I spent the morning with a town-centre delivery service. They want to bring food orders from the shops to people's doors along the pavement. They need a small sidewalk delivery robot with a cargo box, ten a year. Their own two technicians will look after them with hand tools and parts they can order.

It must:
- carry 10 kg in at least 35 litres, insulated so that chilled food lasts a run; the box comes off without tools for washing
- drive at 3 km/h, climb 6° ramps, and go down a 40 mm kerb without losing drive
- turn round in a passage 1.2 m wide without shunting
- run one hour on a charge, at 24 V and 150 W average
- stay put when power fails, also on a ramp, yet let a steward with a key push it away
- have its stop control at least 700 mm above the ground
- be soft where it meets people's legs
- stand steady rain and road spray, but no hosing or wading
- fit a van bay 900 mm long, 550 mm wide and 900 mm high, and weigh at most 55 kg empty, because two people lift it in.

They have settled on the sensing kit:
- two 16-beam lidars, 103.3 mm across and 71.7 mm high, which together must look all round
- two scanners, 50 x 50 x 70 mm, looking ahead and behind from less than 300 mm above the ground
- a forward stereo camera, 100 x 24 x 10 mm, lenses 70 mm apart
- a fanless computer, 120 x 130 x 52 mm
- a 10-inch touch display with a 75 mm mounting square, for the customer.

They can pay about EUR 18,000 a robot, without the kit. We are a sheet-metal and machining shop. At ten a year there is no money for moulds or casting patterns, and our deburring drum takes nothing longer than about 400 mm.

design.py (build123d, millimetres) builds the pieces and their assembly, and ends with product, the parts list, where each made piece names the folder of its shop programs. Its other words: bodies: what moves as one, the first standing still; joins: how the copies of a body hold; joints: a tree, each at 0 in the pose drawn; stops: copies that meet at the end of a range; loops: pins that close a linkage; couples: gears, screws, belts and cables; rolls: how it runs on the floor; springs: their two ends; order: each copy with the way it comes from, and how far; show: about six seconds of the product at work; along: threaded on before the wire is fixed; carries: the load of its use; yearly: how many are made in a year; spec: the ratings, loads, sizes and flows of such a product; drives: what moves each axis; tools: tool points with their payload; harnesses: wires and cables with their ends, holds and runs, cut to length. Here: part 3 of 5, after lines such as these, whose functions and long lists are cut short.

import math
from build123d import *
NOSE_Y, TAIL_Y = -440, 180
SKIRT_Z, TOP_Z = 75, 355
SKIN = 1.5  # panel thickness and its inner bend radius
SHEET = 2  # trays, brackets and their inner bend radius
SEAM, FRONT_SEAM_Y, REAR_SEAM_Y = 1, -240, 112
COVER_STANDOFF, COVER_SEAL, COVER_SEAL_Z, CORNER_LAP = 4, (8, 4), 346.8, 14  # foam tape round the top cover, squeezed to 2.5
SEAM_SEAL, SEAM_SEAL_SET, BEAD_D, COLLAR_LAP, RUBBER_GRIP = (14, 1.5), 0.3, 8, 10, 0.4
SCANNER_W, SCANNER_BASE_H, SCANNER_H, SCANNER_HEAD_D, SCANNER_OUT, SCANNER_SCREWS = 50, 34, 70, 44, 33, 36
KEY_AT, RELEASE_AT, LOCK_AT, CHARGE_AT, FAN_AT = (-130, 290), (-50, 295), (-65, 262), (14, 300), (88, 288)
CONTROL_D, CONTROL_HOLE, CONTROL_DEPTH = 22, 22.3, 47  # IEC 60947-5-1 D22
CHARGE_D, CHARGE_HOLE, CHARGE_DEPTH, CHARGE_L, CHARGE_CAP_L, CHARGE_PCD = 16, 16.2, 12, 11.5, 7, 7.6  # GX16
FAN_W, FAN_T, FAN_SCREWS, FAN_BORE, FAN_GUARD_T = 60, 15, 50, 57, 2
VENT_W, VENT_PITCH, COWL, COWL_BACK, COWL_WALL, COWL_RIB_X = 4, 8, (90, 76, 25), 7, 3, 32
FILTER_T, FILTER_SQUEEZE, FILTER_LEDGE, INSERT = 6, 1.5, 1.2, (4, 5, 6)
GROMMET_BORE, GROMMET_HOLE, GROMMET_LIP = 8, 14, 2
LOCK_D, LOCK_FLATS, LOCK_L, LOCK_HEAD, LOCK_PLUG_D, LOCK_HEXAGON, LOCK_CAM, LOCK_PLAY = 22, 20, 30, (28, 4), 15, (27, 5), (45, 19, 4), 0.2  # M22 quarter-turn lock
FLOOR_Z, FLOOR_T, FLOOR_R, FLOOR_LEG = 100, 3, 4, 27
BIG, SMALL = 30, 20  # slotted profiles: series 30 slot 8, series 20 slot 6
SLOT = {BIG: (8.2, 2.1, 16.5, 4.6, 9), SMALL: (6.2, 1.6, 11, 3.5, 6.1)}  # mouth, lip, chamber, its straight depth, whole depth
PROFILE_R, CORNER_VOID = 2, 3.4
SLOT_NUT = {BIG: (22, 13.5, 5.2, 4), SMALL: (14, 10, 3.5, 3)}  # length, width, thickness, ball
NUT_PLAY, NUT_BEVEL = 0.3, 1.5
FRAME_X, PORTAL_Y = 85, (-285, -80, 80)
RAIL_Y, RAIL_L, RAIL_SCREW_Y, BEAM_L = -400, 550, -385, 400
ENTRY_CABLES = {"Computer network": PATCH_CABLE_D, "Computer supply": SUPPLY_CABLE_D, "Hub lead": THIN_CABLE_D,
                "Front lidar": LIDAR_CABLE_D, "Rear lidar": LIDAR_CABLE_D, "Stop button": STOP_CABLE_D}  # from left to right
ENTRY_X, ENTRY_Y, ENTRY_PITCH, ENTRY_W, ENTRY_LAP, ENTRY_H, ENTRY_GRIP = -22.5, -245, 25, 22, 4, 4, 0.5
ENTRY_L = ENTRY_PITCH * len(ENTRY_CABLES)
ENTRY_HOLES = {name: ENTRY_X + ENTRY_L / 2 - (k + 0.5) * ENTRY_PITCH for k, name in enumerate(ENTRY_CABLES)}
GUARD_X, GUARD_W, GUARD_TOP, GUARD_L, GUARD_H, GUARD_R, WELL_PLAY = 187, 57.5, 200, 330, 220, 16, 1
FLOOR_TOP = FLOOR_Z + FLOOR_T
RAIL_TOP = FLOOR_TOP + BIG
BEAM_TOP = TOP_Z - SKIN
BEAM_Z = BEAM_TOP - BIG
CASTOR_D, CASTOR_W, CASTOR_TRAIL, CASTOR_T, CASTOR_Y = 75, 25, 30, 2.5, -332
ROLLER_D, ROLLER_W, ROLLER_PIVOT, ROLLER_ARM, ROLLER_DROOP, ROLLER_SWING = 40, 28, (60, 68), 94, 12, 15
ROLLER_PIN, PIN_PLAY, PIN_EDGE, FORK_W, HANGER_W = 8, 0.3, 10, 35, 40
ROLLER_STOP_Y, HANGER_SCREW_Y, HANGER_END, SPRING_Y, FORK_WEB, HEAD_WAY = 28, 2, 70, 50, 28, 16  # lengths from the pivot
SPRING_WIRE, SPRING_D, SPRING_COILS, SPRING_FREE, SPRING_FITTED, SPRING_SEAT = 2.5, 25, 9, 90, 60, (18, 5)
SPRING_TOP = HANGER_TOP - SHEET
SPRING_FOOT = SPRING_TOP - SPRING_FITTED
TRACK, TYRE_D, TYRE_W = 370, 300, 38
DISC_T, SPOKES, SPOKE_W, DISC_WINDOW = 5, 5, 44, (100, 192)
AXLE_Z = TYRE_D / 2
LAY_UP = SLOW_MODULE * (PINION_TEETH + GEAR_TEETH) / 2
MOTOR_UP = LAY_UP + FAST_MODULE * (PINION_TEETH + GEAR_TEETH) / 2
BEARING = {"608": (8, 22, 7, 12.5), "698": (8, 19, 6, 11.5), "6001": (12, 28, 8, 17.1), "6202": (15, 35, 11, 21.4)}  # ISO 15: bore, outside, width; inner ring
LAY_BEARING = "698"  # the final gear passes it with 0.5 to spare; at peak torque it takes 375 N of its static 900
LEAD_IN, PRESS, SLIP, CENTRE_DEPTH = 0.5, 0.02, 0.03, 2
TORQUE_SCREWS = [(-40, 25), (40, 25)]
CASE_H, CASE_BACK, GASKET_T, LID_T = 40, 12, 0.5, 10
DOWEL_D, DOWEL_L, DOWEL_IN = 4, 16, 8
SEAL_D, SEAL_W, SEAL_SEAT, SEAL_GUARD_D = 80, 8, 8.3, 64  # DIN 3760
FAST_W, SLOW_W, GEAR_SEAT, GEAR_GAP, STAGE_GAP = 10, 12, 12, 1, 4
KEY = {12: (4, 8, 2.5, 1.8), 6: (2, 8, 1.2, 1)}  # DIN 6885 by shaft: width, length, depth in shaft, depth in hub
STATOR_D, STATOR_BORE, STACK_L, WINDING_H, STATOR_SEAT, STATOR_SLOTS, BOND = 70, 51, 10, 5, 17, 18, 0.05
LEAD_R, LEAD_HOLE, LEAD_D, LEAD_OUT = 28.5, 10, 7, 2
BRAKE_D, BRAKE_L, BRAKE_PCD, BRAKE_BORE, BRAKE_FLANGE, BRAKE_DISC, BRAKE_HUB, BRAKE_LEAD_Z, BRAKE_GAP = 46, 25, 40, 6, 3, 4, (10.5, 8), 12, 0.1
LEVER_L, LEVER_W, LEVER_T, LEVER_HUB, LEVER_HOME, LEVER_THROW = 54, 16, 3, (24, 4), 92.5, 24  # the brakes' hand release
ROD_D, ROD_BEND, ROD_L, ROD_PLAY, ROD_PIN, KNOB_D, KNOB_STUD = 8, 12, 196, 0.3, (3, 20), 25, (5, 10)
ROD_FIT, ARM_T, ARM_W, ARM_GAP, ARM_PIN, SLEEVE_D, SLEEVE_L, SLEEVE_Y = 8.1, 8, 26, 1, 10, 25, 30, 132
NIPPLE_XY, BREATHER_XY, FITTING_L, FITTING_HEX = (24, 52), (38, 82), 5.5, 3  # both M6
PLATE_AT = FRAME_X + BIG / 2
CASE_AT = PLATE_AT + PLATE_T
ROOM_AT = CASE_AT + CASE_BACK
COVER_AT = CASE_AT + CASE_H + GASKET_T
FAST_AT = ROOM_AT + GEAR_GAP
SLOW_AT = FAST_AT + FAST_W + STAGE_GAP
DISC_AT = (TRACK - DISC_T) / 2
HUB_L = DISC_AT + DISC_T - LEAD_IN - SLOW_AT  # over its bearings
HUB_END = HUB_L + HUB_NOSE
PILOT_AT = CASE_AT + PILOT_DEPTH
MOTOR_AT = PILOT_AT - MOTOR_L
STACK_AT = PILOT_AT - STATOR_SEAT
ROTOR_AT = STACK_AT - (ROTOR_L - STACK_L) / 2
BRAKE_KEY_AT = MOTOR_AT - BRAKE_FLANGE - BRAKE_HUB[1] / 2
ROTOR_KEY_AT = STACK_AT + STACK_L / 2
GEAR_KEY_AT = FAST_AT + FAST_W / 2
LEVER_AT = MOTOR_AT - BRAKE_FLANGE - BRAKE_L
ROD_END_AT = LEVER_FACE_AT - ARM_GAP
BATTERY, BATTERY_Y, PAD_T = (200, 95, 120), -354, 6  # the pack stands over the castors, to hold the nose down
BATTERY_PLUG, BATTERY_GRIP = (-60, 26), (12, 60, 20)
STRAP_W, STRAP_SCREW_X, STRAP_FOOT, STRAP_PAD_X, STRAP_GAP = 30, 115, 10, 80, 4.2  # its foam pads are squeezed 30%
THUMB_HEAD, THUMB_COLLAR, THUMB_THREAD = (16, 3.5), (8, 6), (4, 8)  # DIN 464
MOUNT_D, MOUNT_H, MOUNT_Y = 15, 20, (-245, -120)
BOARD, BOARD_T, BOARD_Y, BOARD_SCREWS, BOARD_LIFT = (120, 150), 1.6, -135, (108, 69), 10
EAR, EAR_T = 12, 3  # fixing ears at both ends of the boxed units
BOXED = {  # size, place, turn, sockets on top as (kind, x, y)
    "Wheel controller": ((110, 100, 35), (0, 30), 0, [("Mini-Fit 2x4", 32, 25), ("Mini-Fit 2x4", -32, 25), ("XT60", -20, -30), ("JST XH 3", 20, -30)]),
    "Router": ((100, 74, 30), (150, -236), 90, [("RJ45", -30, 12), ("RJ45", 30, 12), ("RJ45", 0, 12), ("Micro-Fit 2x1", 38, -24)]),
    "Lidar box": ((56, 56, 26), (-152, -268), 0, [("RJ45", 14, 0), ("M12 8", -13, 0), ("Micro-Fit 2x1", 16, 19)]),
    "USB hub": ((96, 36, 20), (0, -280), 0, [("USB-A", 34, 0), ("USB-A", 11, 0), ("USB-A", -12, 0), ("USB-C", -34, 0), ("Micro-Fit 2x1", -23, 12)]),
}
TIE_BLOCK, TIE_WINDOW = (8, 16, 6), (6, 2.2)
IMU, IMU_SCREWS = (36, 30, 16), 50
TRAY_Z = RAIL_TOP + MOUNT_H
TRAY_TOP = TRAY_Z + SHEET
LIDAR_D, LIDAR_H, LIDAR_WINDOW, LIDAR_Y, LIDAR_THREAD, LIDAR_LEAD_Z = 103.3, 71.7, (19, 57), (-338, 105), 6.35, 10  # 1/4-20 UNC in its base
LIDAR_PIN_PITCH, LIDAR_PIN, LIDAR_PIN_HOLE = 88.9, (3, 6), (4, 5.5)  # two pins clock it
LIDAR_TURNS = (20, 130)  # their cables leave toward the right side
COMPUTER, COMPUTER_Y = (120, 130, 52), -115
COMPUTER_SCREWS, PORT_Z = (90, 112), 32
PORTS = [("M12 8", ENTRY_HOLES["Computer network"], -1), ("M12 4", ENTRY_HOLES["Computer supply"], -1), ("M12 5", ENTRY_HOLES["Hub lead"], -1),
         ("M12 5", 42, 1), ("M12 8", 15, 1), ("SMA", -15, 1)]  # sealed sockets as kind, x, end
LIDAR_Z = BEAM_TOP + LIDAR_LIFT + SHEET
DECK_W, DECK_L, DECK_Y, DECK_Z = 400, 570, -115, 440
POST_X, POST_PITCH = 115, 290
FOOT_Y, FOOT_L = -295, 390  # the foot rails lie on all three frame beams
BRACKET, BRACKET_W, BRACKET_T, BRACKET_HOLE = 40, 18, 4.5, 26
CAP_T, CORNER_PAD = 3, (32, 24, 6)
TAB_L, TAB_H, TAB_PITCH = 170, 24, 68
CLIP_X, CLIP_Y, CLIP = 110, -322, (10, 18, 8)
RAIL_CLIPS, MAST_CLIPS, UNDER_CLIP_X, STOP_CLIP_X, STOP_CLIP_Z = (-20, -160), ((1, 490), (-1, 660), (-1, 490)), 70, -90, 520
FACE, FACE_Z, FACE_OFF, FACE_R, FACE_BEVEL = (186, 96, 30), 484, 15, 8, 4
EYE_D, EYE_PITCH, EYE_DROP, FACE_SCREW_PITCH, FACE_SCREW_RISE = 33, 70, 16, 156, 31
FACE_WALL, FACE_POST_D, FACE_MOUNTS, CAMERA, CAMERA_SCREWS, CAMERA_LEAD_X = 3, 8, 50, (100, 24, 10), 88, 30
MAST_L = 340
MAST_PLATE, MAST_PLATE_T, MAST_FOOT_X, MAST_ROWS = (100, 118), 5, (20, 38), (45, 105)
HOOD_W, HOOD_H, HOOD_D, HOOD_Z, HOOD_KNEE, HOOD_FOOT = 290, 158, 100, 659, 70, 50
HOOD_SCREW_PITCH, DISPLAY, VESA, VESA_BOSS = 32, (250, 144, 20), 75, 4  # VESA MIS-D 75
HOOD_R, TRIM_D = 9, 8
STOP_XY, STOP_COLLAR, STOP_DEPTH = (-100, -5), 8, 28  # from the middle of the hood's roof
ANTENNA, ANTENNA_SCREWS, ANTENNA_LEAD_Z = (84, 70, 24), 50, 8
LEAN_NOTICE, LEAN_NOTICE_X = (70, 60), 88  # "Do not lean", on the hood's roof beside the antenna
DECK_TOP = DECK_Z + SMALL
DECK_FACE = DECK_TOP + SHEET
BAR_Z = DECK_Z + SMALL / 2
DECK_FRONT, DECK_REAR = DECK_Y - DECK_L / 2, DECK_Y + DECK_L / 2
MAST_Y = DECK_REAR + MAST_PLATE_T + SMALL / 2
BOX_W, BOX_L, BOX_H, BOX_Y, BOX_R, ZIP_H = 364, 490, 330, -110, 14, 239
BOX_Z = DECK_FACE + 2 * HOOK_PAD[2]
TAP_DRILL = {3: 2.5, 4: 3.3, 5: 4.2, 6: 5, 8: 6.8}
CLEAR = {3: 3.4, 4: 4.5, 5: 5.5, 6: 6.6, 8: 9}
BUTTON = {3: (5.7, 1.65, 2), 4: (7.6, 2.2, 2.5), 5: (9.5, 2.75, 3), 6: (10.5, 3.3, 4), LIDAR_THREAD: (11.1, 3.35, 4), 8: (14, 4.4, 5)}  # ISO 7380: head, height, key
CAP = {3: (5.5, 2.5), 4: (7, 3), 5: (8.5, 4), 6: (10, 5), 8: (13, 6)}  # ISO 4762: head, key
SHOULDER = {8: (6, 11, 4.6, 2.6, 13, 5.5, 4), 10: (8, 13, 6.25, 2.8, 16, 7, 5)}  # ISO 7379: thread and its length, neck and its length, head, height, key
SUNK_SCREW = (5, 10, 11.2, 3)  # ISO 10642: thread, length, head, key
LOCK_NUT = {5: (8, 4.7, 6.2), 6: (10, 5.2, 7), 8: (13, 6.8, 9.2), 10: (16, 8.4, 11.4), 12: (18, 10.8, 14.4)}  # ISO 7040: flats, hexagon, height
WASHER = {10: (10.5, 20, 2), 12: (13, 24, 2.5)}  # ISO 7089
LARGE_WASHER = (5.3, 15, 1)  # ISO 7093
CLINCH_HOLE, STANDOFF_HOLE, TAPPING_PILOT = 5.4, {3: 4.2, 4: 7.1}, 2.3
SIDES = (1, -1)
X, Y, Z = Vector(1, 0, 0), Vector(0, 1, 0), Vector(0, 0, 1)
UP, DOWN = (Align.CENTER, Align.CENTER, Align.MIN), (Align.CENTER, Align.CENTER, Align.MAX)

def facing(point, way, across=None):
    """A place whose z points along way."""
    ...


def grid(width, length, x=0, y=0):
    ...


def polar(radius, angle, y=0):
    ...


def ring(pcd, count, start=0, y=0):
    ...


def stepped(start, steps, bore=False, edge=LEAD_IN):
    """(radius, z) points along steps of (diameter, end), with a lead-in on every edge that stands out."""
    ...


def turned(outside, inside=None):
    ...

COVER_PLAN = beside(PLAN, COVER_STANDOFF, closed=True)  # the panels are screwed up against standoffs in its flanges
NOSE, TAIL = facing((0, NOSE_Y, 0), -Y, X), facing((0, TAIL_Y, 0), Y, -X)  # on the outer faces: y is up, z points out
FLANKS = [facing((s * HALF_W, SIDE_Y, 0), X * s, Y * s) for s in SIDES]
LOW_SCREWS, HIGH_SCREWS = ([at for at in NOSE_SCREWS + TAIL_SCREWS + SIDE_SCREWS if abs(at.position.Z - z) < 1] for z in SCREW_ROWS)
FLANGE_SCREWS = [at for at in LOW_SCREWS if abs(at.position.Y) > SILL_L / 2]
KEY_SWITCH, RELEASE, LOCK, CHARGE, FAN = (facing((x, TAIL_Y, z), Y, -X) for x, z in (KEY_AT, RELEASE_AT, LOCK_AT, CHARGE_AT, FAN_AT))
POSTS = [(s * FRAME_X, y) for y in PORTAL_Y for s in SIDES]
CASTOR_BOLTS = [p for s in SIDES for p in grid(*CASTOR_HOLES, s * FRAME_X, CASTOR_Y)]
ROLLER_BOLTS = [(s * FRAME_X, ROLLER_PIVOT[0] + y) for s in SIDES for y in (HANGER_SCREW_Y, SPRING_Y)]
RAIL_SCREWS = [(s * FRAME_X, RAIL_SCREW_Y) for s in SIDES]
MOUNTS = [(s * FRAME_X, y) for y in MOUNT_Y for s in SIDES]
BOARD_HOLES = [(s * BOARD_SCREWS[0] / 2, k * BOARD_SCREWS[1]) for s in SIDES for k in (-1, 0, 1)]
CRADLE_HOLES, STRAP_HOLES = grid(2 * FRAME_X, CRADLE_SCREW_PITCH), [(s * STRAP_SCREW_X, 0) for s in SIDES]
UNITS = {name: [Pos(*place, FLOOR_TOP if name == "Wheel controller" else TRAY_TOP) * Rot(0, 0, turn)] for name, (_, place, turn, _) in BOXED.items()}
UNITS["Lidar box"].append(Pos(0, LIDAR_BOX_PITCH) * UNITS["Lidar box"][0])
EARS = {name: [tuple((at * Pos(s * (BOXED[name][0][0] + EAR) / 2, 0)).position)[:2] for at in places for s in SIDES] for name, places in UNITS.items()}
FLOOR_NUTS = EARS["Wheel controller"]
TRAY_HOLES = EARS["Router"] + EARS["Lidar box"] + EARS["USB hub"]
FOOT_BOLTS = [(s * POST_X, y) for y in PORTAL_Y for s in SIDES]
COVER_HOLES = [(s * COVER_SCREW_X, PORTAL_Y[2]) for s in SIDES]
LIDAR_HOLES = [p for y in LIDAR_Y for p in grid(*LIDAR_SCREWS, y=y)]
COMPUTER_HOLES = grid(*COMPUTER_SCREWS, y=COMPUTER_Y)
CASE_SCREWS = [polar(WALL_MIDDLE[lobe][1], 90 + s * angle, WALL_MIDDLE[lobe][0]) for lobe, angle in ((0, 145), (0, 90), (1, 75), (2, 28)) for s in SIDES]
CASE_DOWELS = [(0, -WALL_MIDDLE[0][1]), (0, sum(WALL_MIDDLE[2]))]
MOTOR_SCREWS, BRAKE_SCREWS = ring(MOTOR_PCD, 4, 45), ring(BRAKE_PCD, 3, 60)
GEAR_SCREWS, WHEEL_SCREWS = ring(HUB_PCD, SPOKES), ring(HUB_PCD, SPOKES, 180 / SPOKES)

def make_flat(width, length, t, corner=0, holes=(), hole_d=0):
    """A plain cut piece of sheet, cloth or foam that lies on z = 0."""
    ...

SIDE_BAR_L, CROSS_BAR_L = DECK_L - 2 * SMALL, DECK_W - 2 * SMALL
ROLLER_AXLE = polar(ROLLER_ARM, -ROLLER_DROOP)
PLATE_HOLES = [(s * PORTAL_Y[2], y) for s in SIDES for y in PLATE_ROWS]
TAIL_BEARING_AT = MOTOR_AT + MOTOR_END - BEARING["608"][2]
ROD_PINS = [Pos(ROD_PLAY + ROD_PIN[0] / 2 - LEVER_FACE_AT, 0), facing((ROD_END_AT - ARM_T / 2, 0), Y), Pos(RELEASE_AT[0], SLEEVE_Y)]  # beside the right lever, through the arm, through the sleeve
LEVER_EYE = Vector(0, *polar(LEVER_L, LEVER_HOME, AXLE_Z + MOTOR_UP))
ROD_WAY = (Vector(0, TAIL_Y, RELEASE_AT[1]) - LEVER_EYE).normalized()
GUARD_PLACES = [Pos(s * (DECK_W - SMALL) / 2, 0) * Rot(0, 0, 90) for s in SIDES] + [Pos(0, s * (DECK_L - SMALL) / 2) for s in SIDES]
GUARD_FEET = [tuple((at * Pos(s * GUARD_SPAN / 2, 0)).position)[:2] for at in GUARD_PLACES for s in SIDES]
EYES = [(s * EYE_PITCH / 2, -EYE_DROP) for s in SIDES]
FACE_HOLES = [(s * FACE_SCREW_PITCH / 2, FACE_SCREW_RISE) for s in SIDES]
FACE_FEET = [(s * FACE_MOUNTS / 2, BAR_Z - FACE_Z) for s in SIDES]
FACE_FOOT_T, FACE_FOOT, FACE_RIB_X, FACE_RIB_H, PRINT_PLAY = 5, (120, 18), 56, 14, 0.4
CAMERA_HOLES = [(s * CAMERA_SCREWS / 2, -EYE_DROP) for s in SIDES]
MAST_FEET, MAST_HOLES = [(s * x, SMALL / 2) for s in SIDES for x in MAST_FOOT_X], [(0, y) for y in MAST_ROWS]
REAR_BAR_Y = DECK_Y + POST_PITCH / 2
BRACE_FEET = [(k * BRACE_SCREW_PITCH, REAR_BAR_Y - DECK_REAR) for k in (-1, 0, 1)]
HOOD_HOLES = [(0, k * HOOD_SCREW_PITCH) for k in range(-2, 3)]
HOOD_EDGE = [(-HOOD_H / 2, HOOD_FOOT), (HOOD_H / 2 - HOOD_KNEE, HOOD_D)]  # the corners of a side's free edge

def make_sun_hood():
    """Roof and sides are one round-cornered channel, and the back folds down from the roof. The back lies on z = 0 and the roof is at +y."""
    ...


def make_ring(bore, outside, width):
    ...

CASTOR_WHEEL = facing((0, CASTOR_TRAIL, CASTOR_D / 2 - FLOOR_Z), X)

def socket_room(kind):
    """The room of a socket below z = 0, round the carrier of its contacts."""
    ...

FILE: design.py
def make_battery():
    with BuildPart() as pack:
        Box(*BATTERY, align=UP)
        fillet(pack.edges(), 5)
        with Locations((0, 0, BATTERY[2] - BATTERY_GRIP[0])), GridLocations(BATTERY[0] - BATTERY_GRIP[0], 0, 2, 1):  # a grip in each end
            Box(*BATTERY_GRIP, align=DOWN, mode=Mode.SUBTRACT)
        with Locations((*BATTERY_PLUG, BATTERY[2])):
            add(socket_room("XT60"), mode=Mode.SUBTRACT)
    return pack.part


def make_boxed(name):
    """A cased unit with a fixing ear at each end and its sockets on top."""
    (length, width, height), _, _, sockets = BOXED[name]
    with BuildPart() as unit:
        add(make_flat(length, width, height, 3))
        chamfer(unit.edges().group_by(Axis.Z)[-1], 1)
        add(make_flat(length + 2 * EAR, width - 8, EAR_T, 3, [(s * (length + EAR) / 2, 0) for s in SIDES], CLEAR[4]))
        for kind, x, y in sockets:
            with Locations((x, y, height)):
                add(socket_room(kind), mode=Mode.SUBTRACT)
    return unit.part


IMU_PORT = facing((0, IMU[1] / 2, IMU[2] / 2 + 1), Y, X)
SCANNER_PORT = facing((0, SCANNER_W / 2, SCANNER_BASE_H / 2), Y, X)
DISPLAY_PORT = facing((-2 * SMALL, -DISPLAY[1] / 2, VESA_BOSS + DISPLAY[2] / 2), -Y, X)
COMPUTER_PORTS = [facing((x, end * COMPUTER[1] / 2, PORT_Z), Y * end, X) for _, x, end in PORTS]
LIDAR_LEAD = facing((0, LIDAR_D / 2 + 4, LIDAR_LEAD_Z), Y, X)
MOTOR_LEAD = Pos(LEAD_R, 0, STACK_AT - WINDING_H - MOTOR_AT + LEAD_OUT)
BRAKE_LEAD = facing((BRAKE_D / 2, 0, BRAKE_LEAD_Z), X, Z)
FAN_LEAD = facing((FAN_W / 2, 0, FAN_T / 2), X, Y)
ANTENNA_LEAD = facing((-ANTENNA[0] / 2, 0, ANTENNA_LEAD_Z), -X, Y)


def make_inertial_sensor():
    with BuildPart() as sensor:
        add(make_flat(*IMU, 2))
        add(make_flat(IMU_SCREWS + EAR, IMU[1], SHEET, 3, [(s * IMU_SCREWS / 2, 0) for s in SIDES], CLEAR[5]))
        with Locations(IMU_PORT):
            add(socket_room("micro USB"), mode=Mode.SUBTRACT)
    return sensor.part


def make_computer():
    with BuildPart() as computer:
        add(make_flat(*COMPUTER, 4))
        with Locations((0, 0, COMPUTER[2])), GridLocations(0, 9, 1, 13):  # cooling fins
            Box(COMPUTER[0], 5, 10, align=DOWN, mode=Mode.SUBTRACT)
        for (kind, _, _), at in zip(PORTS, COMPUTER_PORTS):
            with Locations(at):
                add(socket_room(kind), mode=Mode.SUBTRACT)
        with Locations(*grid(*COMPUTER_SCREWS)):
            Cylinder(2, 8, align=UP, mode=Mode.SUBTRACT)
    return computer.part


def make_lidar():
    with BuildPart() as lidar:
        revolve(turned(stepped(0, [(LIDAR_D, LIDAR_WINDOW[0]), (LIDAR_D - 8, LIDAR_WINDOW[1]), (LIDAR_D, LIDAR_H)], edge=1)), Axis.Z)
        with Locations(LIDAR_LEAD):
            Cylinder(5, 8, align=DOWN)
        Cylinder(LIDAR_THREAD / 2, 8, align=UP, mode=Mode.SUBTRACT)
        with Locations(*ring(LIDAR_PIN_PITCH, 2)):
            Cylinder(LIDAR_PIN_HOLE[0] / 2, LIDAR_PIN_HOLE[1], align=UP, mode=Mode.SUBTRACT)
    return lidar.part


def make_low_scanner():
    with BuildPart() as scanner:
        add(make_flat(SCANNER_W, SCANNER_W, SCANNER_BASE_H, 4))
        with Locations((0, 0, SCANNER_BASE_H)):
            Cone(SCANNER_HEAD_D / 2, SCANNER_HEAD_D / 2 - 5, SCANNER_H - SCANNER_BASE_H, align=UP)
        fillet(scanner.edges().group_by(Axis.Z)[-1], 2)
        with Locations(SCANNER_PORT):
            add(socket_room("micro USB"), mode=Mode.SUBTRACT)
        with GridLocations(SCANNER_SCREWS, 0, 2, 1):
            Cylinder(1.5, 8, align=UP, mode=Mode.SUBTRACT)
    return scanner.part


def make_stereo_camera():
    with BuildPart() as camera:
        add(make_flat(*CAMERA, 3))
        with GridLocations(EYE_PITCH, 0, 2, 1):
            Cylinder(7, 2 * CAMERA[2] + 2, align=UP)
        with GridLocations(CAMERA_SCREWS, 0, 2, 1):
            Cylinder(1.5, 8, align=UP, mode=Mode.SUBTRACT)
    return camera.part


def make_display():
    width, height, depth = DISPLAY
    with BuildPart() as display:
        with Locations((0, 0, VESA_BOSS)):
            add(make_flat(*DISPLAY, 8))
        with Locations((0, 0, VESA_BOSS + depth)):
            Box(width - 26, height - 18, 1, align=DOWN, mode=Mode.SUBTRACT)
        with Locations(*grid(VESA, VESA)):
            Cylinder(6, VESA_BOSS, align=UP)
            Cylinder(2, 8, align=UP, mode=Mode.SUBTRACT)
        with Locations(DISPLAY_PORT):
            add(socket_room("USB-C"), mode=Mode.SUBTRACT)
    return display.part


def make_antenna():
    with BuildPart() as antenna:
        add(make_flat(*ANTENNA, 16))
        fillet(antenna.edges().group_by(Axis.Z)[-1], 8)
        with GridLocations(ANTENNA_SCREWS, 0, 2, 1):
            Cylinder(2, 8, align=UP, mode=Mode.SUBTRACT)
    return antenna.part


def make_control_body(barrel=16, collar=11):
    """Collar and threaded barrel of a 22 mm operator; the panel's front is z = 0."""
    with BuildPart() as body:
        revolve(turned(stepped(-barrel, [(CONTROL_D, 0), (29.5, collar)])), Axis.Z)
    return body.part


def make_contact_block():
    with BuildPart() as block:
        with Locations((0, 0, -CONTROL_DEPTH)):
            add(make_flat(30, 38, CONTROL_DEPTH - 10, 2))
        Cylinder(CONTROL_D / 2, 16, align=DOWN, mode=Mode.SUBTRACT)
    return block.part


def make_stop_head():
    with BuildPart() as head:
        revolve(turned([(9, STOP_COLLAR), (9, 15), (20, 18), (20, 26), (16, 30), (8, 32)]), Axis.Z)
    return head.part


def make_switch_key():
    with BuildPart() as key:
        with Locations((0, 0, 11)):
            Cylinder(9.5, 3, align=UP)
            Box(2, 8, 12, align=UP)
        with Locations((0, 0, 31)):
            Cylinder(11, 2, rotation=(0, 90, 0))
    return key.part


def make_lock_barrel():
    with BuildPart() as barrel:
        Cylinder(LOCK_D / 2, LOCK_L, align=DOWN)
        Box(LOCK_FLATS, LOCK_D, LOCK_L, align=DOWN, mode=Mode.INTERSECT)
        Cylinder(LOCK_HEAD[0] / 2, LOCK_HEAD[1], align=UP)
        chamfer(barrel.edges().group_by(Axis.Z)[-1], LOCK_HEAD[1] / 2)
        Hole((LOCK_PLUG_D + 0.1) / 2)
    return barrel.part


def make_lock_plug():
    with BuildPart() as plug:
        with Locations((0, 0, LOCK_HEAD[1])):
            Cylinder(LOCK_PLUG_D / 2, LOCK_HEAD[1] + LOCK_L + LOCK_PLAY, align=DOWN)
            Box(2.3, 7.8, LOCK_L / 2, align=DOWN, mode=Mode.SUBTRACT)  # keyway
    return plug.part


def make_lock_cam():
    length, width, t = LOCK_CAM
    with BuildPart() as cam:
        with Locations((0, (length - width / 2) / 2, -t)):
            add(make_flat(width, length + width / 2, t, t))
        with BuildSketch(Plane.XY.offset(-t)):  # its screw
            RegularPolygon(5, 6, major_radius=False)
        extrude(amount=-t)
    return cam.part


CHARGE_PINS = ring(CHARGE_PCD, 3, 90)


def make_charge_socket():
    with BuildPart() as socket:
        revolve(turned(stepped(-CHARGE_DEPTH, [(CHARGE_D, -2.5), (19, 0), (CHARGE_D, CHARGE_L)], edge=0.3)), Axis.Z)
        with Locations((0, 0, 2)):
            Cylinder(6.6, 10, align=UP, mode=Mode.SUBTRACT)
            with Locations(*CHARGE_PINS):
                Cylinder(1, 7, align=UP)
    return socket.part


def make_panel_nut(d, flats, t):
    with BuildPart() as nut:
        with BuildSketch():
            RegularPolygon(flats / 2, 6, major_radius=False)
        extrude(amount=t)
        Hole(d / 2)
    return nut.part


def make_fan_frame():
    with BuildPart() as frame:
        add(make_flat(FAN_W, FAN_W, FAN_T, 4, grid(FAN_SCREWS, FAN_SCREWS), 4.3))
        Hole(FAN_BORE / 2)
        Cylinder(14.5, 2.4, align=UP)
        with PolarLocations(FAN_W / 4, 3, 30):
            Box(FAN_BORE / 2, 3, 2.4, align=UP)
    return frame.part


def make_fan_guard():
    with BuildPart() as guard:
        add(make_flat(FAN_W, FAN_W, FAN_GUARD_T, 4, grid(FAN_SCREWS, FAN_SCREWS), CLEAR[4]))
        Hole(FAN_BORE / 2)
        for d in (15, 30, 45):
            add(make_ring(d - 2 * FAN_GUARD_T, d, FAN_GUARD_T))
        with PolarLocations(0, 2, 0, 180):
            Box(FAN_W, FAN_GUARD_T, FAN_GUARD_T, align=UP)
    return guard.part


def make_fan_rotor():
    with BuildPart() as rotor:
        with Locations((0, 0, 2.4)):
            Cylinder(14.5, FAN_T - 3, align=UP)
        with Locations((0, 0, FAN_T / 2 + 1)), PolarLocations(20, 7):
            Box(14, 14, 1, rotation=(35, 0, 0))
    return rotor.part


def make_cable_entry():
    """A rubber block with a groove for the top cover. It closes round the laid cables, and pressing it home shuts its slit and squeezes it on sheet and cables."""
    grip = ENTRY_GRIP
    with BuildPart() as entry:
        for z, height, lap in ((-GROMMET_LIP, GROMMET_LIP + grip, GROMMET_LIP), (0, SKIN, grip), (SKIN - grip, ENTRY_H + grip, ENTRY_LAP)):
            with BuildSketch(Plane.XY.offset(z)):
                SlotOverall(ENTRY_L + 2 * lap, ENTRY_W + 2 * lap)
            extrude(amount=height)
        for name, d in ENTRY_CABLES.items():
            with Locations((ENTRY_HOLES[name] - ENTRY_X, 0)):
                Hole((d - grip) / 2)
    return entry.part


def make_rod_grommet():
    lip_d, ends = GROMMET_HOLE + 2 * GROMMET_LIP, (-SKIN - GROMMET_LIP, GROMMET_LIP)
    with BuildPart() as grommet:
        revolve(turned(stepped(ends[0], [(lip_d, -SKIN), (GROMMET_HOLE, 0), (lip_d, ends[1])]), stepped(ends[0], [(GROMMET_BORE, ends[1])], bore=True)), Axis.Z)
    return grommet.part


def make_charge_cap():
    """It is stretched over the socket's thread, which ends at z = 0."""
    with BuildPart() as cap:
        revolve(turned(stepped(-CHARGE_CAP_L, [(CHARGE_D + 3 * SHEET, SHEET)])), Axis.Z)
        Cylinder((CHARGE_D - 0.3) / 2, CHARGE_CAP_L, align=DOWN, mode=Mode.SUBTRACT)
    return cap.part


def make_release_knob():
    with BuildPart() as knob:
        with Locations((0, 0, 0.4 * KNOB_D)):
            Sphere(KNOB_D / 2)
        split(bisect_by=Plane.XY)
        revolve(turned(shank(*KNOB_STUD)), Axis.Z)
    return knob.part


def make_hood_trim():
    """A soft bead over all of the hood's edge that faces to the rear."""
    x, r = (HOOD_W - SHEET) / 2, HOOD_R + SHEET / 2
    side = [(-HOOD_H / 2, 2 * SHEET + r), *HOOD_EDGE, ((HOOD_H - SHEET) / 2, HOOD_D)]
    with BuildPart() as trim:
        with BuildLine():
            FilletPolyline(*[(x, *p) for p in side], *[(-x, *p) for p in side[::-1]], radius=r)
        with BuildSketch(Pos(x, *side[0])):
            Circle(TRIM_D / 2)
        sweep()
        add(make_sun_hood(), mode=Mode.SUBTRACT)
    return trim.part


def make_corner_bracket():
    """Its legs lie on z = 0 and on x = 0."""
    with BuildPart() as bracket:
        with BuildSketch(Plane.XZ):
            Polygon((0, 0), (BRACKET, 0), (BRACKET, BRACKET_T), (BRACKET_T, BRACKET), (0, BRACKET), align=None)
        extrude(amount=BRACKET_W / 2, both=True)
        with Locations((BRACKET_T, 0, BRACKET_T)):
            Box(BRACKET, BRACKET_W - 5, BRACKET, align=(Align.MIN, Align.CENTER, Align.MIN), mode=Mode.SUBTRACT)
        with Locations(*BRACKET_HOLES):
            Hole(CLEAR[4] / 2)
    return bracket.part


BRACKET_HOLES = [facing((BRACKET_HOLE, 0, 0), Z, X), facing((0, 0, BRACKET_HOLE), X, Z)]


def make_end_cap():
    with BuildPart() as cap:
        add(make_flat(SMALL, SMALL, CAP_T, PROFILE_R))
        chamfer(cap.edges().group_by(Axis.Z)[-1], LEAD_IN)
        Cylinder(TAP_DRILL[5] / 2 + 0.2, 4, align=DOWN)
    return cap.part

def barbs(size):
    """Two legs that snap into a profile's slot, which runs along x."""
    y, lip = SLOT[size][0] / 2, SLOT[size][1]
    with BuildSketch(Plane.YZ) as legs:
        Polygon((y, 0), (y - 1, 0), (y - 1, -3 * lip), (y - 0.4, -3 * lip), (y + 0.4, -lip), (y, -lip), align=None)
        mirror(about=Plane.YZ)
    return legs.sketch


def make_tie_mount():
    with BuildPart() as mount:
        add(make_flat(*TIE_BLOCK, 1))
        with Locations((0, 0, TIE_BLOCK[2] / 2)):
            Box(TIE_BLOCK[0], *TIE_WINDOW, mode=Mode.SUBTRACT)
    return mount.part


def make_tie_block():
    with BuildPart() as block:
        add(make_tie_mount())
        extrude(barbs(BIG), amount=TIE_BLOCK[0] / 2, both=True)
    return block.part


def make_cable_clip(d):
    with BuildPart() as clip:
        add(make_flat(*CLIP, 1))
        extrude(barbs(SMALL), amount=CLIP[0] / 2, both=True)
        with Locations((0, 0, CLIP[2] / 2)):
            Cylinder(d / 2, CLIP[0], rotation=(0, 90, 0), mode=Mode.SUBTRACT)
            Box(CLIP[0], 1, CLIP[2], align=UP, mode=Mode.SUBTRACT)
    return clip.part


# ---------------------------------------------------------------- Standard fasteners

def shank(d, length):
    return [(0.4 * d, -length), (d / 2, 0.1 * d - length), (d / 2, 0)]


def make_button_screw(d, length):
    head, height, key = BUTTON[d]
    with BuildPart() as screw:
        with BuildSketch(Plane.XZ):
            with BuildLine():
                Polyline((0.65 * key, height), (0, height), (0, -length), *shank(d, length), (head / 2, 0), (head / 2, 0.15 * height))
                RadiusArc((head / 2, 0.15 * height), (0.65 * key, height), -0.6 * head)
            make_face()
        revolve(axis=Axis.Z)
        with BuildSketch(Plane.XY.offset(height)):
            RegularPolygon(key / 2, 6, major_radius=False)
        extrude(amount=-0.6 * height, mode=Mode.SUBTRACT)
    return screw.part


def make_cap_screw(d, length):
    head, key = CAP[d]
    with BuildPart() as screw:
        revolve(turned([*shank(d, length), (head / 2, 0), (head / 2, 0.9 * d), (head / 2 - 0.1 * d, d)]), Axis.Z)
        with BuildSketch(Plane.XY.offset(d)):
            RegularPolygon(key / 2, 6, major_radius=False)
        extrude(amount=-0.55 * d, mode=Mode.SUBTRACT)
    return screw.part


def make_sunk_screw():
    d, length, head, key = SUNK_SCREW
    with BuildPart() as screw:
        revolve(turned([*shank(d, length)[:2], (d / 2, (d - head) / 2), (head / 2, 0)]), Axis.Z)
        with BuildSketch():
            RegularPolygon(key / 2, 6, major_radius=False)
        extrude(amount=-0.4 * d, mode=Mode.SUBTRACT)
    return screw.part


def make_shoulder_screw(d, length):
    """The shoulder's end is z = 0."""
    size, thread_l, neck, neck_l, head, height, key = SHOULDER[d]
    with BuildPart() as screw:
        revolve(turned(stepped(-thread_l, [(size, -neck_l), (neck, 0), (d, length), (head, length + height)], edge=0.2)), Axis.Z)
        with BuildSketch(Plane.XY.offset(length + height)):
            RegularPolygon(key / 2, 6, major_radius=False)
        extrude(amount=-0.6 * height, mode=Mode.SUBTRACT)
    return screw.part


def make_thumb_screw():
    (head, height), (collar, rise) = THUMB_HEAD, THUMB_COLLAR
    with BuildPart() as screw:
        revolve(turned([*shank(*THUMB_THREAD), (collar / 2, 0), (collar / 2, rise), *stepped(rise, [(head, rise + height)])]), Axis.Z)
        with Locations((0, 0, rise)), PolarLocations(head / 2, 24):  # knurl
            Box(0.6, 0.6, height, rotation=(0, 0, 45), align=UP, mode=Mode.SUBTRACT)
    return screw.part


def make_tapping_screw():
    with BuildPart() as screw:
        revolve(turned([(0.3, -9.5), (1.45, -7.2), (1.45, 0), (2.75, 0), (2.75, 1.4), (1.8, 2.4)]), Axis.Z)
        with Locations((0, 0, 2.4)), PolarLocations(0, 2, 0, 180):
            Box(3, 0.6, 1.3, align=DOWN, mode=Mode.SUBTRACT)
    return screw.part


def make_lock_nut(d):
    flats, hexagon, height = LOCK_NUT[d]
    with BuildPart() as nut:
        with BuildSketch():
            RegularPolygon(flats / 2, 6, major_radius=False)
        extrude(amount=hexagon)
        with Locations((0, 0, hexagon)):
            Cone(0.47 * flats, 0.4 * flats, height - hexagon, align=UP)
        Hole(d / 2)
    return nut.part


def make_clinch_nut():
    with BuildPart() as nut:
        Cylinder(7.9 / 2, 2, align=UP)
        Cylinder(CLINCH_HOLE / 2, 0.9, align=DOWN)
        Hole(2)
    return nut.part


def make_insert():
    d, outside, length = INSERT
    with BuildPart() as insert:
        Cylinder(outside / 2, length, align=DOWN)
        Hole(d / 2)
    return insert.part


def make_slot_nut(size, d):
    """The profile's face is z = 0 and its slot runs along x. A sprung ball bears on the slot's floor and keeps the nut where it is put."""
    length, width, thick, ball = SLOT_NUT[size]
    mouth, lip, _, _, depth = SLOT[size]
    with BuildPart() as nut:
        with Locations((0, 0, -lip)):
            Box(length, width, thick, align=DOWN)
            Box(length, mouth - NUT_PLAY, lip - NUT_PLAY, align=UP)
        chamfer(nut.edges().filter_by(Axis.X).group_by(Axis.Z)[0], NUT_BEVEL)
        with Locations((length / 3, 0, ball / 2 - depth)):
            Sphere(ball / 2)
        Hole(d / 2)
    return nut.part


def make_dowel(d, length):
    with BuildPart() as dowel:
        revolve(turned(stepped(0, [(d, length)], edge=0.3)), Axis.Z)
    return dowel.part


def make_rubber_mount():
    with BuildPart() as mount:
        revolve(turned(stepped(-8, [(5, 0), (MOUNT_D, MOUNT_H)])), Axis.Z)
        with Locations((0, 0, MOUNT_H)):
            Cylinder(2.5, 7, align=DOWN, mode=Mode.SUBTRACT)
    return mount.part


# ---------------------------------------------------------------- Where each copy stands

FLIP = Rot(180, 0, 0)
ENDS = [NOSE, TAIL]
SHELVES = [Pos(0, NOSE_Y), Pos(0, TAIL_Y) * Rot(0, 0, 180)]
DRIVES = [facing((0, 0, AXLE_Z), X * s, Y * s) for s in SIDES]
LAYSHAFTS = [at * Pos(0, LAY_UP) * Rot(0, 0, 90) for at in DRIVES]
MOTORS = [at * Pos(0, MOTOR_UP) * Rot(0, 0, 90 - 90 * s) for at, s in zip(DRIVES, SIDES)]  # both cables leave behind the shaft
BRAKES = [at * Pos(0, 0, MOTOR_AT - BRAKE_FLANGE) * Rot(0, 0, -120) * FLIP for at in MOTORS]  # both leads point forward
CASTORS = [Pos(s * FRAME_X, CASTOR_Y, FLOOR_Z) for s in SIDES]
ROLLERS = [Pos(s * FRAME_X, *ROLLER_PIVOT) for s in SIDES]
LEVERS = [facing((s * LEVER_AT, 0, AXLE_Z + MOTOR_UP), X * -s, (0, *polar(1, -s * LEVER_HOME))) for s in SIDES]
COVER_CORNERS = [facing((*a, BEAM_TOP), Z, Vector(b) - Vector(a)) for a, b in zip(COVER_PLAN, COVER_PLAN[1:] + COVER_PLAN[:1])]
ROD = facing(LEVER_EYE, X.cross(ROD_WAY), X)
CRADLE = Pos(0, BATTERY_Y, RAIL_TOP + SHEET)  # on its floor
DECK_POSTS = grid(2 * POST_X, POST_PITCH, y=DECK_Y)
BRACKETS = [facing((s * POST_X, DECK_Y + j * (POST_PITCH - SMALL) / 2, TOP_Z + SMALL), Z, Y * -j) for s in SIDES for j in SIDES]
DECK_SIDES = [facing((s * DECK_W / 2, DECK_Y, BAR_Z), X * s, Y * s) for s in SIDES]
DECK_ENDS = [facing((0, DECK_Y - s * DECK_L / 2, BAR_Z), Y * -s, X * s) for s in SIDES]
TAB_NUTS = [at * Pos(k * TAB_PITCH, 0) for at in DECK_SIDES for k in (-1, 0, 1)]
FACE_UNIT = facing((0, DECK_FRONT - FACE_OFF, FACE_Z), -Y, X)
MAST_FOOT = facing((0, DECK_REAR, DECK_Z), Y, -X)
BRACE = Pos(0, DECK_REAR, DECK_TOP)
HOOD = facing((0, MAST_Y + SMALL / 2, HOOD_Z), Y, -X)
ROOF = Pos(0, MAST_Y + (SMALL + HOOD_D) / 2, HOOD_Z + HOOD_H / 2)
STOP = ROOF * Pos(*STOP_XY)
IMU_PLACE = Pos(0, PORTAL_Y[1], BEAM_Z) * FLIP
GUARD_HOLES = [(s * GUARD_X, y) for s in SIDES for y in PORTAL_Y[1:]]
BOX = Pos(0, BOX_Y, BOX_Z)
BOX_HALVES = [BOX, BOX * Rot(0, 0, 180)]
BOX_SIDES = [BOX * facing((s * BOX_W / 2, 0, 0), X * s, Y * s) for s in SIDES]
BOX_ENDS = [BOX * facing((0, -s * BOX_L / 2, 0), Y * -s, X * s) for s in SIDES]
ALONG_Y = Rot(0, 0, 90)
TIES = {  # tie blocks on the frame posts by harness, as (post, face, height)
    "Sensor supply": [(1, Y, 200), (2, Y, 200)], "Lidar network": [(1, Y, 255), (2, Y, 255)], "Battery lead": [(2, X, 295)], "Front scanner": [(1, -X, 290)],
    "Rear sensors": [(5, -X, 215), (3, -X, 215)], "Rear feed": [(4, X, 215), (6, X, 215)], "Brakes": [(4, X, 280)],
}
TIE_POSTS = [tie for ties in TIES.values() for tie in ties]
TIE_MOUNTS = {"Rear panel": facing((-10, TAIL_Y - SKIN, 282), -Y, X), "Stop button": facing((SHEET - HOOD_W / 2, 232, 630), X, Y)}  # stuck on


def on(frames, z=0, points=((0, 0),), turn=Location()):
    """Places at the given points and height in each of the frames."""
    return [at * Pos(x, y, z) * turn for at in (frames if isinstance(frames, list) else [frames]) for x, y in points]


def level(z, points=((0, 0),), turn=Location()):
    return on(Location(), z, points, turn)


def roller_pins(x, points, way=1):
    """Places on pins across both rollers, at x outboard of their middles; z points inboard, or outboard if way is -1."""
    return [at * facing((s * x, y, z), X * (-s * way)) for at, s in zip(ROLLERS, SIDES) for y, z in points]


def keyed(frames, d, z):
    return [at * facing((d / 2 - KEY[d][2], 0, z), X, Z) for at in frames]


AT = {
    # Floor, frame and castors
    "Floor pan": level(FLOOR_Z),
    "Floor clinch nut": on(FLANGE_SCREWS, -SKIN - FLOOR_T, turn=FLIP) + level(FLOOR_Z, FLOOR_NUTS, FLIP),
    "Inlet filter": on(FAN, COWL_BACK),
    "Frame rail": [facing((s * FRAME_X, RAIL_Y, FLOOR_TOP + BIG / 2), Y, Z) for s in SIDES],
    "Frame post": level(RAIL_TOP, POSTS),
    "Frame beam": [facing((-BEAM_L / 2, y, BEAM_Z + BIG / 2), X, Z) for y in PORTAL_Y],
    "Frame bolt": level(FLOOR_Z, POSTS, FLIP),
    "Floor slot nut": level(FLOOR_TOP, RAIL_SCREWS, FLIP * ALONG_Y),
    "Rail screw": level(FLOOR_Z, RAIL_SCREWS, FLIP),
    "Beam screw": level(BEAM_TOP - SLOT[BIG][4], POSTS),
    "Castor plate": CASTORS,
    "Castor fork": CASTORS,
    "Castor wheel": on(CASTORS, turn=CASTOR_WHEEL),
    "Castor bolt": level(FLOOR_Z - CASTOR_T, CASTOR_BOLTS, FLIP),
    "Castor nut": level(FLOOR_TOP, CASTOR_BOLTS),
    "Roller hanger": ROLLERS,
    "Roller slot nut": level(FLOOR_TOP, ROLLER_BOLTS, FLIP * ALONG_Y),
    "Roller bolt": on(ROLLERS, SPRING_TOP, [(0, HANGER_SCREW_Y)], FLIP),
    "Spring seat": [at * Pos(0, SPRING_Y, z) for at in ROLLERS for z in (SPRING_TOP - SPRING_SEAT[1], SPRING_FOOT)],
    "Seat screw": on(ROLLERS, SPRING_TOP - SPRING_SEAT[1], [(0, SPRING_Y)], FLIP),
    "Seat stud": on(ROLLERS, SPRING_FOOT - SHEET, [(0, SPRING_Y)]),
    "Seat nut": on(ROLLERS, SPRING_FOOT + SPRING_SEAT[1], [(0, SPRING_Y)]),
    "Roller spring": on(ROLLERS, SPRING_FOOT, [(0, SPRING_Y)]),
    "Roller fork": ROLLERS,
    "Fork screw": roller_pins(HANGER_W / 2, [(0, 0), (ROLLER_STOP_Y, 0)]),
    "Fork nut": roller_pins(HANGER_W / 2, [(0, 0), (ROLLER_STOP_Y, 0)], -1),
    "Roller wheel": roller_pins(0, [ROLLER_AXLE]),
    "Roller screw": roller_pins(FORK_W / 2, [ROLLER_AXLE]),
    "Roller nut": roller_pins(FORK_W / 2, [ROLLER_AXLE], -1),
    "Splash guard": level(BEAM_Z, [(s * GUARD_X, 0) for s in SIDES]),
    "Well wall": on(DRIVES, GUARD_X - GUARD_W / 2 - SHEET),
    "Well collar": on(DRIVES, GUARD_X - GUARD_W / 2 - SHEET - PAD_T + RUBBER_GRIP),
    "Arch seal": level(BEAM_Z, [(GUARD_X, 0)]) + level(BEAM_Z, [(-GUARD_X, 0)], Rot(0, 0, 180)),
    "Guard slot nut": level(BEAM_Z, GUARD_HOLES, FLIP) + on(IMU_PLACE, 0, [(s * IMU_SCREWS / 2, 0) for s in SIDES]),
    # Drive units, left then right
    "Axle plate": on(DRIVES, PLATE_AT),
    "Plate slot nut": on(DRIVES, PLATE_AT, PLATE_HOLES, ALONG_Y),
    "Plate screw": on(DRIVES, CASE_AT, PLATE_HOLES),
    "Torque screw": on(DRIVES, PLATE_AT, TORQUE_SCREWS, FLIP),
    "Gear case": on(DRIVES, CASE_AT),
    "Case dowel": on(DRIVES, CASE_AT + CASE_H - DOWEL_IN, CASE_DOWELS),
    "Case gasket": on(DRIVES, CASE_AT + CASE_H),
    "Gear cover": on(DRIVES, COVER_AT),
    "Case screw": on(DRIVES, COVER_AT + LID_T, CASE_SCREWS),
    "Grease nipple": on(DRIVES, COVER_AT + LID_T, [NIPPLE_XY]),
    "Breather": on(DRIVES, CASE_AT, [BREATHER_XY], FLIP),
    "Hub seal": on(DRIVES, COVER_AT + SEAL_SEAT, turn=FLIP),
    "Axle": on(DRIVES, ROOM_AT),
    "Axle washer": on(DRIVES, PLATE_AT, turn=FLIP),
    "Axle nut": on(DRIVES, PLATE_AT - WASHER[12][2], turn=FLIP),
    "Hub washer": on(DRIVES, SLOW_AT + HUB_L),
    "Hub nut": on(DRIVES, SLOW_AT + HUB_L + WASHER[10][2]),
    "Wheel hub": on(DRIVES, SLOW_AT),
    "Hub cap": on(DRIVES, SLOW_AT + HUB_END),
    "Hub bearing inner": [at * Pos(0, 0, SLOW_AT + z) for at in DRIVES for z in (0, HUB_L - BEARING["6202"][2])],
    "Bearing spacer": on(DRIVES, SLOW_AT + BEARING["6202"][2]),
    "Final gear": on(DRIVES, SLOW_AT),
    "Gear screw": on(DRIVES, SLOW_AT, GEAR_SCREWS, FLIP),
    "Wheel disc": on(DRIVES, DISC_AT),
    "Wheel rim": on(DRIVES, TRACK / 2),
    "Tyre": on(DRIVES, TRACK / 2),
    "Wheel screw": on(DRIVES, DISC_AT + DISC_T, WHEEL_SCREWS),
    "Layshaft": on(LAYSHAFTS, ROOM_AT),
    "First gear": on(LAYSHAFTS, FAST_AT),
    "Gear key": keyed(LAYSHAFTS, GEAR_SEAT, GEAR_KEY_AT),
    "Layshaft bearing inner": [at * Pos(0, 0, z) for at in LAYSHAFTS for z in (ROOM_AT - BEARING[LAY_BEARING][2], COVER_AT)],
    "Motor housing": on(MOTORS, MOTOR_AT),
    "Motor screw": on(MOTORS, MOTOR_AT, MOTOR_SCREWS, FLIP),
    "Motor stator": on(MOTORS, STACK_AT),
    "Motor winding": [at * end for at in MOTORS for end in (Pos(0, 0, STACK_AT) * FLIP, Pos(0, 0, STACK_AT + STACK_L))],
    "Hall board": on(MOTORS, STACK_AT - WINDING_H, turn=FLIP),
    "Cable seal": on(MOTORS, MOTOR_AT, [(LEAD_R, 0)]),
    "Motor shaft": on(MOTORS, PILOT_AT),
    "Rotor hub": on(MOTORS, ROTOR_AT),
    "Motor rotor": on(MOTORS, ROTOR_AT),
    "Rotor key": keyed(MOTORS, GEAR_SEAT, ROTOR_KEY_AT),
    "Pinion bearing inner": on(MOTORS, PILOT_AT),
    "Tail bearing inner": on(MOTORS, TAIL_BEARING_AT),
    "Brake flange": on(MOTORS, MOTOR_AT - BRAKE_FLANGE),
    "Brake body": BRAKES,
    "Brake disc": on(MOTORS, MOTOR_AT - BRAKE_FLANGE - BRAKE_GAP, turn=FLIP),
    "Brake key": keyed(MOTORS, BRAKE_BORE, BRAKE_KEY_AT),
    "Brake screw": on(BRAKES, BRAKE_L, BRAKE_SCREWS),
    "Brake lever": LEVERS,
    "Release rod": [ROD],
    "Rod pin": on([ROD * at for at in ROD_PINS], -ROD_PIN[1] / 2),
    "Release arm": [facing(LEVER_EYE + X * (ROD_END_AT - ARM_T), X, Y)],
    "Lever screw": on(LEVERS[0], LEVER_HUB[1] + LEVER_T, [(LEVER_L, 0)]),
    "Lever nut": on(LEVERS[0], LEVER_HUB[1], [(LEVER_L, 0)], FLIP),
    "Rod sleeve": [ROD * facing((RELEASE_AT[0], SLEEVE_Y), Y, X)],
    "Release knob": [ROD * facing((RELEASE_AT[0], ROD_L, 0), Y)],
    # Battery and electronics
    "Battery cradle": on(CRADLE, -SHEET),
    "Cradle clinch nut": on(CRADLE, -SHEET, STRAP_HOLES, FLIP),
    "Cradle screw": on(CRADLE, 0, CRADLE_HOLES),
    "Battery pad": [CRADLE],
    "Battery": on(CRADLE, PAD_T),
    "Battery strap": [CRADLE],
    "Strap pad": on(CRADLE, BATTERY[2] + STRAP_GAP, [(s * STRAP_PAD_X, 0) for s in SIDES]),
    "Strap screw": on(CRADLE, SHEET, STRAP_HOLES),
    "Rail slot nut": on(CRADLE, -SHEET, CRADLE_HOLES, ALONG_Y) + level(RAIL_TOP, MOUNTS, ALONG_Y),
    "Controller screw": level(FLOOR_TOP + EAR_T, EARS["Wheel controller"]),
    "Rubber mount": level(RAIL_TOP, MOUNTS),
    "Electronics tray": level(TRAY_Z),
    "Tray screw": level(TRAY_TOP, MOUNTS),
    "Tray clinch nut": level(TRAY_Z, TRAY_HOLES, FLIP),
    "Unit screw": level(TRAY_TOP + EAR_T, TRAY_HOLES),
    "Board standoff": on(Pos(0, BOARD_Y), TRAY_Z, BOARD_HOLES),
    "Power board": on(Pos(0, BOARD_Y), TRAY_Z + BOARD_LIFT),
    "Board screw": on(Pos(0, BOARD_Y), TRAY_Z + BOARD_LIFT + BOARD_T, BOARD_HOLES),
    "Inertial sensor": [IMU_PLACE],
    "Tie block": [facing(Vector(*POSTS[k - 1], z) + face * BIG / 2, face, Z) for k, face, z in TIE_POSTS],
    "Tie mount": list(TIE_MOUNTS.values()),
    **UNITS,
    # Top cover
    "Top cover": level(BEAM_TOP),
    "Cover standoff": on(HIGH_SCREWS, -SKIN - COVER_STANDOFF),
    "Nose corner": COVER_CORNERS[:2] + COVER_CORNERS[4:],
    "Tail corner": COVER_CORNERS[2:4],
    "Cover seal": level(COVER_SEAL_Z),
    "Beam slot nut": level(BEAM_TOP, FOOT_BOLTS + COVER_HOLES),
    "Cover screw": level(TOP_Z, COVER_HOLES),
    "Cable entry": level(BEAM_TOP, [(ENTRY_X, ENTRY_Y)]),
    "Lidar standoff": level(BEAM_TOP, LIDAR_HOLES),
    "Lidar plate": level(LIDAR_Z - SHEET, [(0, y) for y in LIDAR_Y]),
    "Lidar pin": level(LIDAR_Z - SHEET, [p for y, turn in zip(LIDAR_Y, LIDAR_TURNS) for p in ring(LIDAR_PIN_PITCH, 2, turn, y)]),
    "Lidar plate screw": level(LIDAR_Z, LIDAR_HOLES),
    "Lidar": [Pos(0, y, LIDAR_Z) * Rot(0, 0, turn) for y, turn in zip(LIDAR_Y, LIDAR_TURNS)],
    "Lidar window": level(LIDAR_Z + LIDAR_WINDOW[0], [(0, y) for y in LIDAR_Y]),
    "Lidar screw": level(LIDAR_Z - SHEET, [(0, y) for y in LIDAR_Y], FLIP),
    "Computer": level(TOP_Z, [(0, COMPUTER_Y)]),
    "Computer screw": level(BEAM_TOP, COMPUTER_HOLES, FLIP),
    # Deck
    "Foot rail": [facing((s * POST_X, FOOT_Y, TOP_Z + SMALL / 2), Y, Z) for s in SIDES],
    "Foot washer": level(TOP_Z + SMALL, FOOT_BOLTS),
    "Foot screw": level(TOP_Z + SMALL + LARGE_WASHER[2], FOOT_BOLTS),
    "Deck post": level(TOP_Z + SMALL, DECK_POSTS),
    "Deck cross bar": [facing((-CROSS_BAR_L / 2, DECK_Y - s * POST_PITCH / 2, BAR_Z), X, Z) for s in SIDES],
    "Deck side bar": [facing((s * (DECK_W - SMALL) / 2, DECK_Y - s * SIDE_BAR_L / 2, BAR_Z), Y * s, Z) for s in SIDES],
    "Deck end bar": [facing((-s * DECK_W / 2, DECK_Y - s * (DECK_L - SMALL) / 2, BAR_Z), X * s, Z) for s in SIDES],
    "Deck screw": level(TOP_Z + SLOT[SMALL][4], DECK_POSTS, FLIP) + level(DECK_TOP - SLOT[SMALL][4], DECK_POSTS)
    + on(DECK_SIDES, -SLOT[SMALL][4], [(s * POST_PITCH / 2, 0) for s in SIDES]) + on(DECK_ENDS, -SLOT[SMALL][4], [(s * (DECK_W - SMALL) / 2, 0) for s in SIDES]),
    "Corner bracket": BRACKETS,
    "Bracket slot nut": [at * hole for at in BRACKETS for hole in BRACKET_HOLES],
    "Deck slot nut": TAB_NUTS + on(FACE_UNIT, -FACE_OFF, FACE_FEET),
    "Mast foot nut": on(MAST_FOOT, 0, MAST_FEET),
    "Deck plate": level(DECK_TOP, [(0, DECK_Y)]),
    "Tab screw": on(TAB_NUTS, SHEET),
    "Guard rail": [Pos(0, DECK_Y, DECK_FACE) * at for at in GUARD_PLACES],
    "Guard rail screw": on(Pos(0, DECK_Y), DECK_Z + SLOT[SMALL][4], GUARD_FEET, FLIP),
    "End cap": on(DECK_SIDES, 0, [(s * (DECK_L - SMALL) / 2, 0) for s in SIDES]) + level(DECK_Z + MAST_L, [(0, MAST_Y)])
    + [facing((s * POST_X, y, TOP_Z + SMALL / 2), way, X) for s in SIDES for y, way in ((FOOT_Y, -Y), (FOOT_Y + FOOT_L, Y))],
    "Corner pad": on(DECK_ENDS, 0, [(s * (DECK_W - CORNER_PAD[0]) / 2, 0) for s in SIDES]) + on(DECK_SIDES, 0, [(s * (SIDE_BAR_L - CORNER_PAD[0] - SEAM) / 2, 0) for s in SIDES]),
    "Cable clip": [DECK_ENDS[0] * Pos(CLIP_X, 0), DECK_SIDES[0] * Pos(CLIP_Y - DECK_Y, 0), facing((POST_X, REAR_BAR_Y - SMALL / 2, BAR_Z), -Y, -X)]
    + [facing((s * UNDER_CLIP_X, REAR_BAR_Y, DECK_Z), -Z, X * -s) for s in SIDES] + [facing((s * SMALL / 2, MAST_Y, z), X * s, -Z) for s, z in MAST_CLIPS]
    + [facing(((DECK_W - SMALL) / 2, DECK_Y, DECK_Z), -Z, Y)],
    "Lidar cable clip": [facing((SMALL / 2 - POST_X, y, TOP_Z + SMALL / 2), X, -Y) for y in RAIL_CLIPS],
    "Stop cable clip": [facing((0, MAST_Y + SMALL / 2, STOP_CLIP_Z), Y, -Z), facing((STOP_CLIP_X, DECK_REAR, BAR_Z), Y, -X)]
    + [facing((-SMALL / 2 - POST_X, y, TOP_Z + SMALL / 2), -X, -Y) for y in RAIL_CLIPS],
    # White unit
    "Face back": [FACE_UNIT],
    "Face shell": [FACE_UNIT],
    "Eye window": on(FACE_UNIT, FACE[2] - SHEET, EYES),
    "Stereo camera": on(FACE_UNIT, FACE_WALL, [(0, -EYE_DROP)]),
    "Camera screw": on(FACE_UNIT, 0, CAMERA_HOLES, FLIP),
    "Face mount screw": on(FACE_UNIT, FACE_FOOT_T - FACE_OFF, FACE_FEET),
    "Face screw": on(FACE_UNIT, FACE[2], FACE_HOLES),
    # Mast and display
    "Mast plate": [MAST_FOOT],
    "Mast": level(DECK_Z, [(0, MAST_Y)]),
    "Mast slot nut": on(HOOD, 0, HOOD_HOLES, ALONG_Y),
    "Mast screw": on(MAST_FOOT, MAST_PLATE_T + SMALL - SLOT[SMALL][4], MAST_HOLES),
    "Mast nut": on(MAST_FOOT, -MAST_PLATE_T, MAST_HOLES, FLIP),
    "Mast brace": [BRACE],
    "Brace slot nut": on(BRACE, 0, BRACE_FEET),
    "Brace screw": on(BRACE, MAST_PLATE_T, BRACE_FEET),
    "Mast foot screw": on(MAST_FOOT, MAST_PLATE_T, MAST_FEET),
    "Sun hood": [HOOD],
    "Hood trim": [HOOD],
    "Hood screw": on(HOOD, SHEET, HOOD_HOLES),
    "Display": on(HOOD, SHEET),
    "Display screw": on(HOOD, 0, grid(VESA, VESA), FLIP),
    "Antenna": [ROOF],
    "Lean notice": on(ROOF, 0, [(LEAN_NOTICE_X, 0)]),
    "Antenna screw": on(ROOF, -SHEET, [(s * ANTENNA_SCREWS / 2, 0) for s in SIDES], FLIP),
    "Stop button body": [STOP],
    "Stop button head": [STOP],
    "Stop button nut": on(STOP, -SHEET, turn=FLIP),
    # Panels, shelves and controls
    "Nose panel": level(SKIRT_Z),
    "Rear panel": level(SKIRT_Z),
    "Side panel": on(FLANKS, 0, [(0, SKIRT_Z)]),
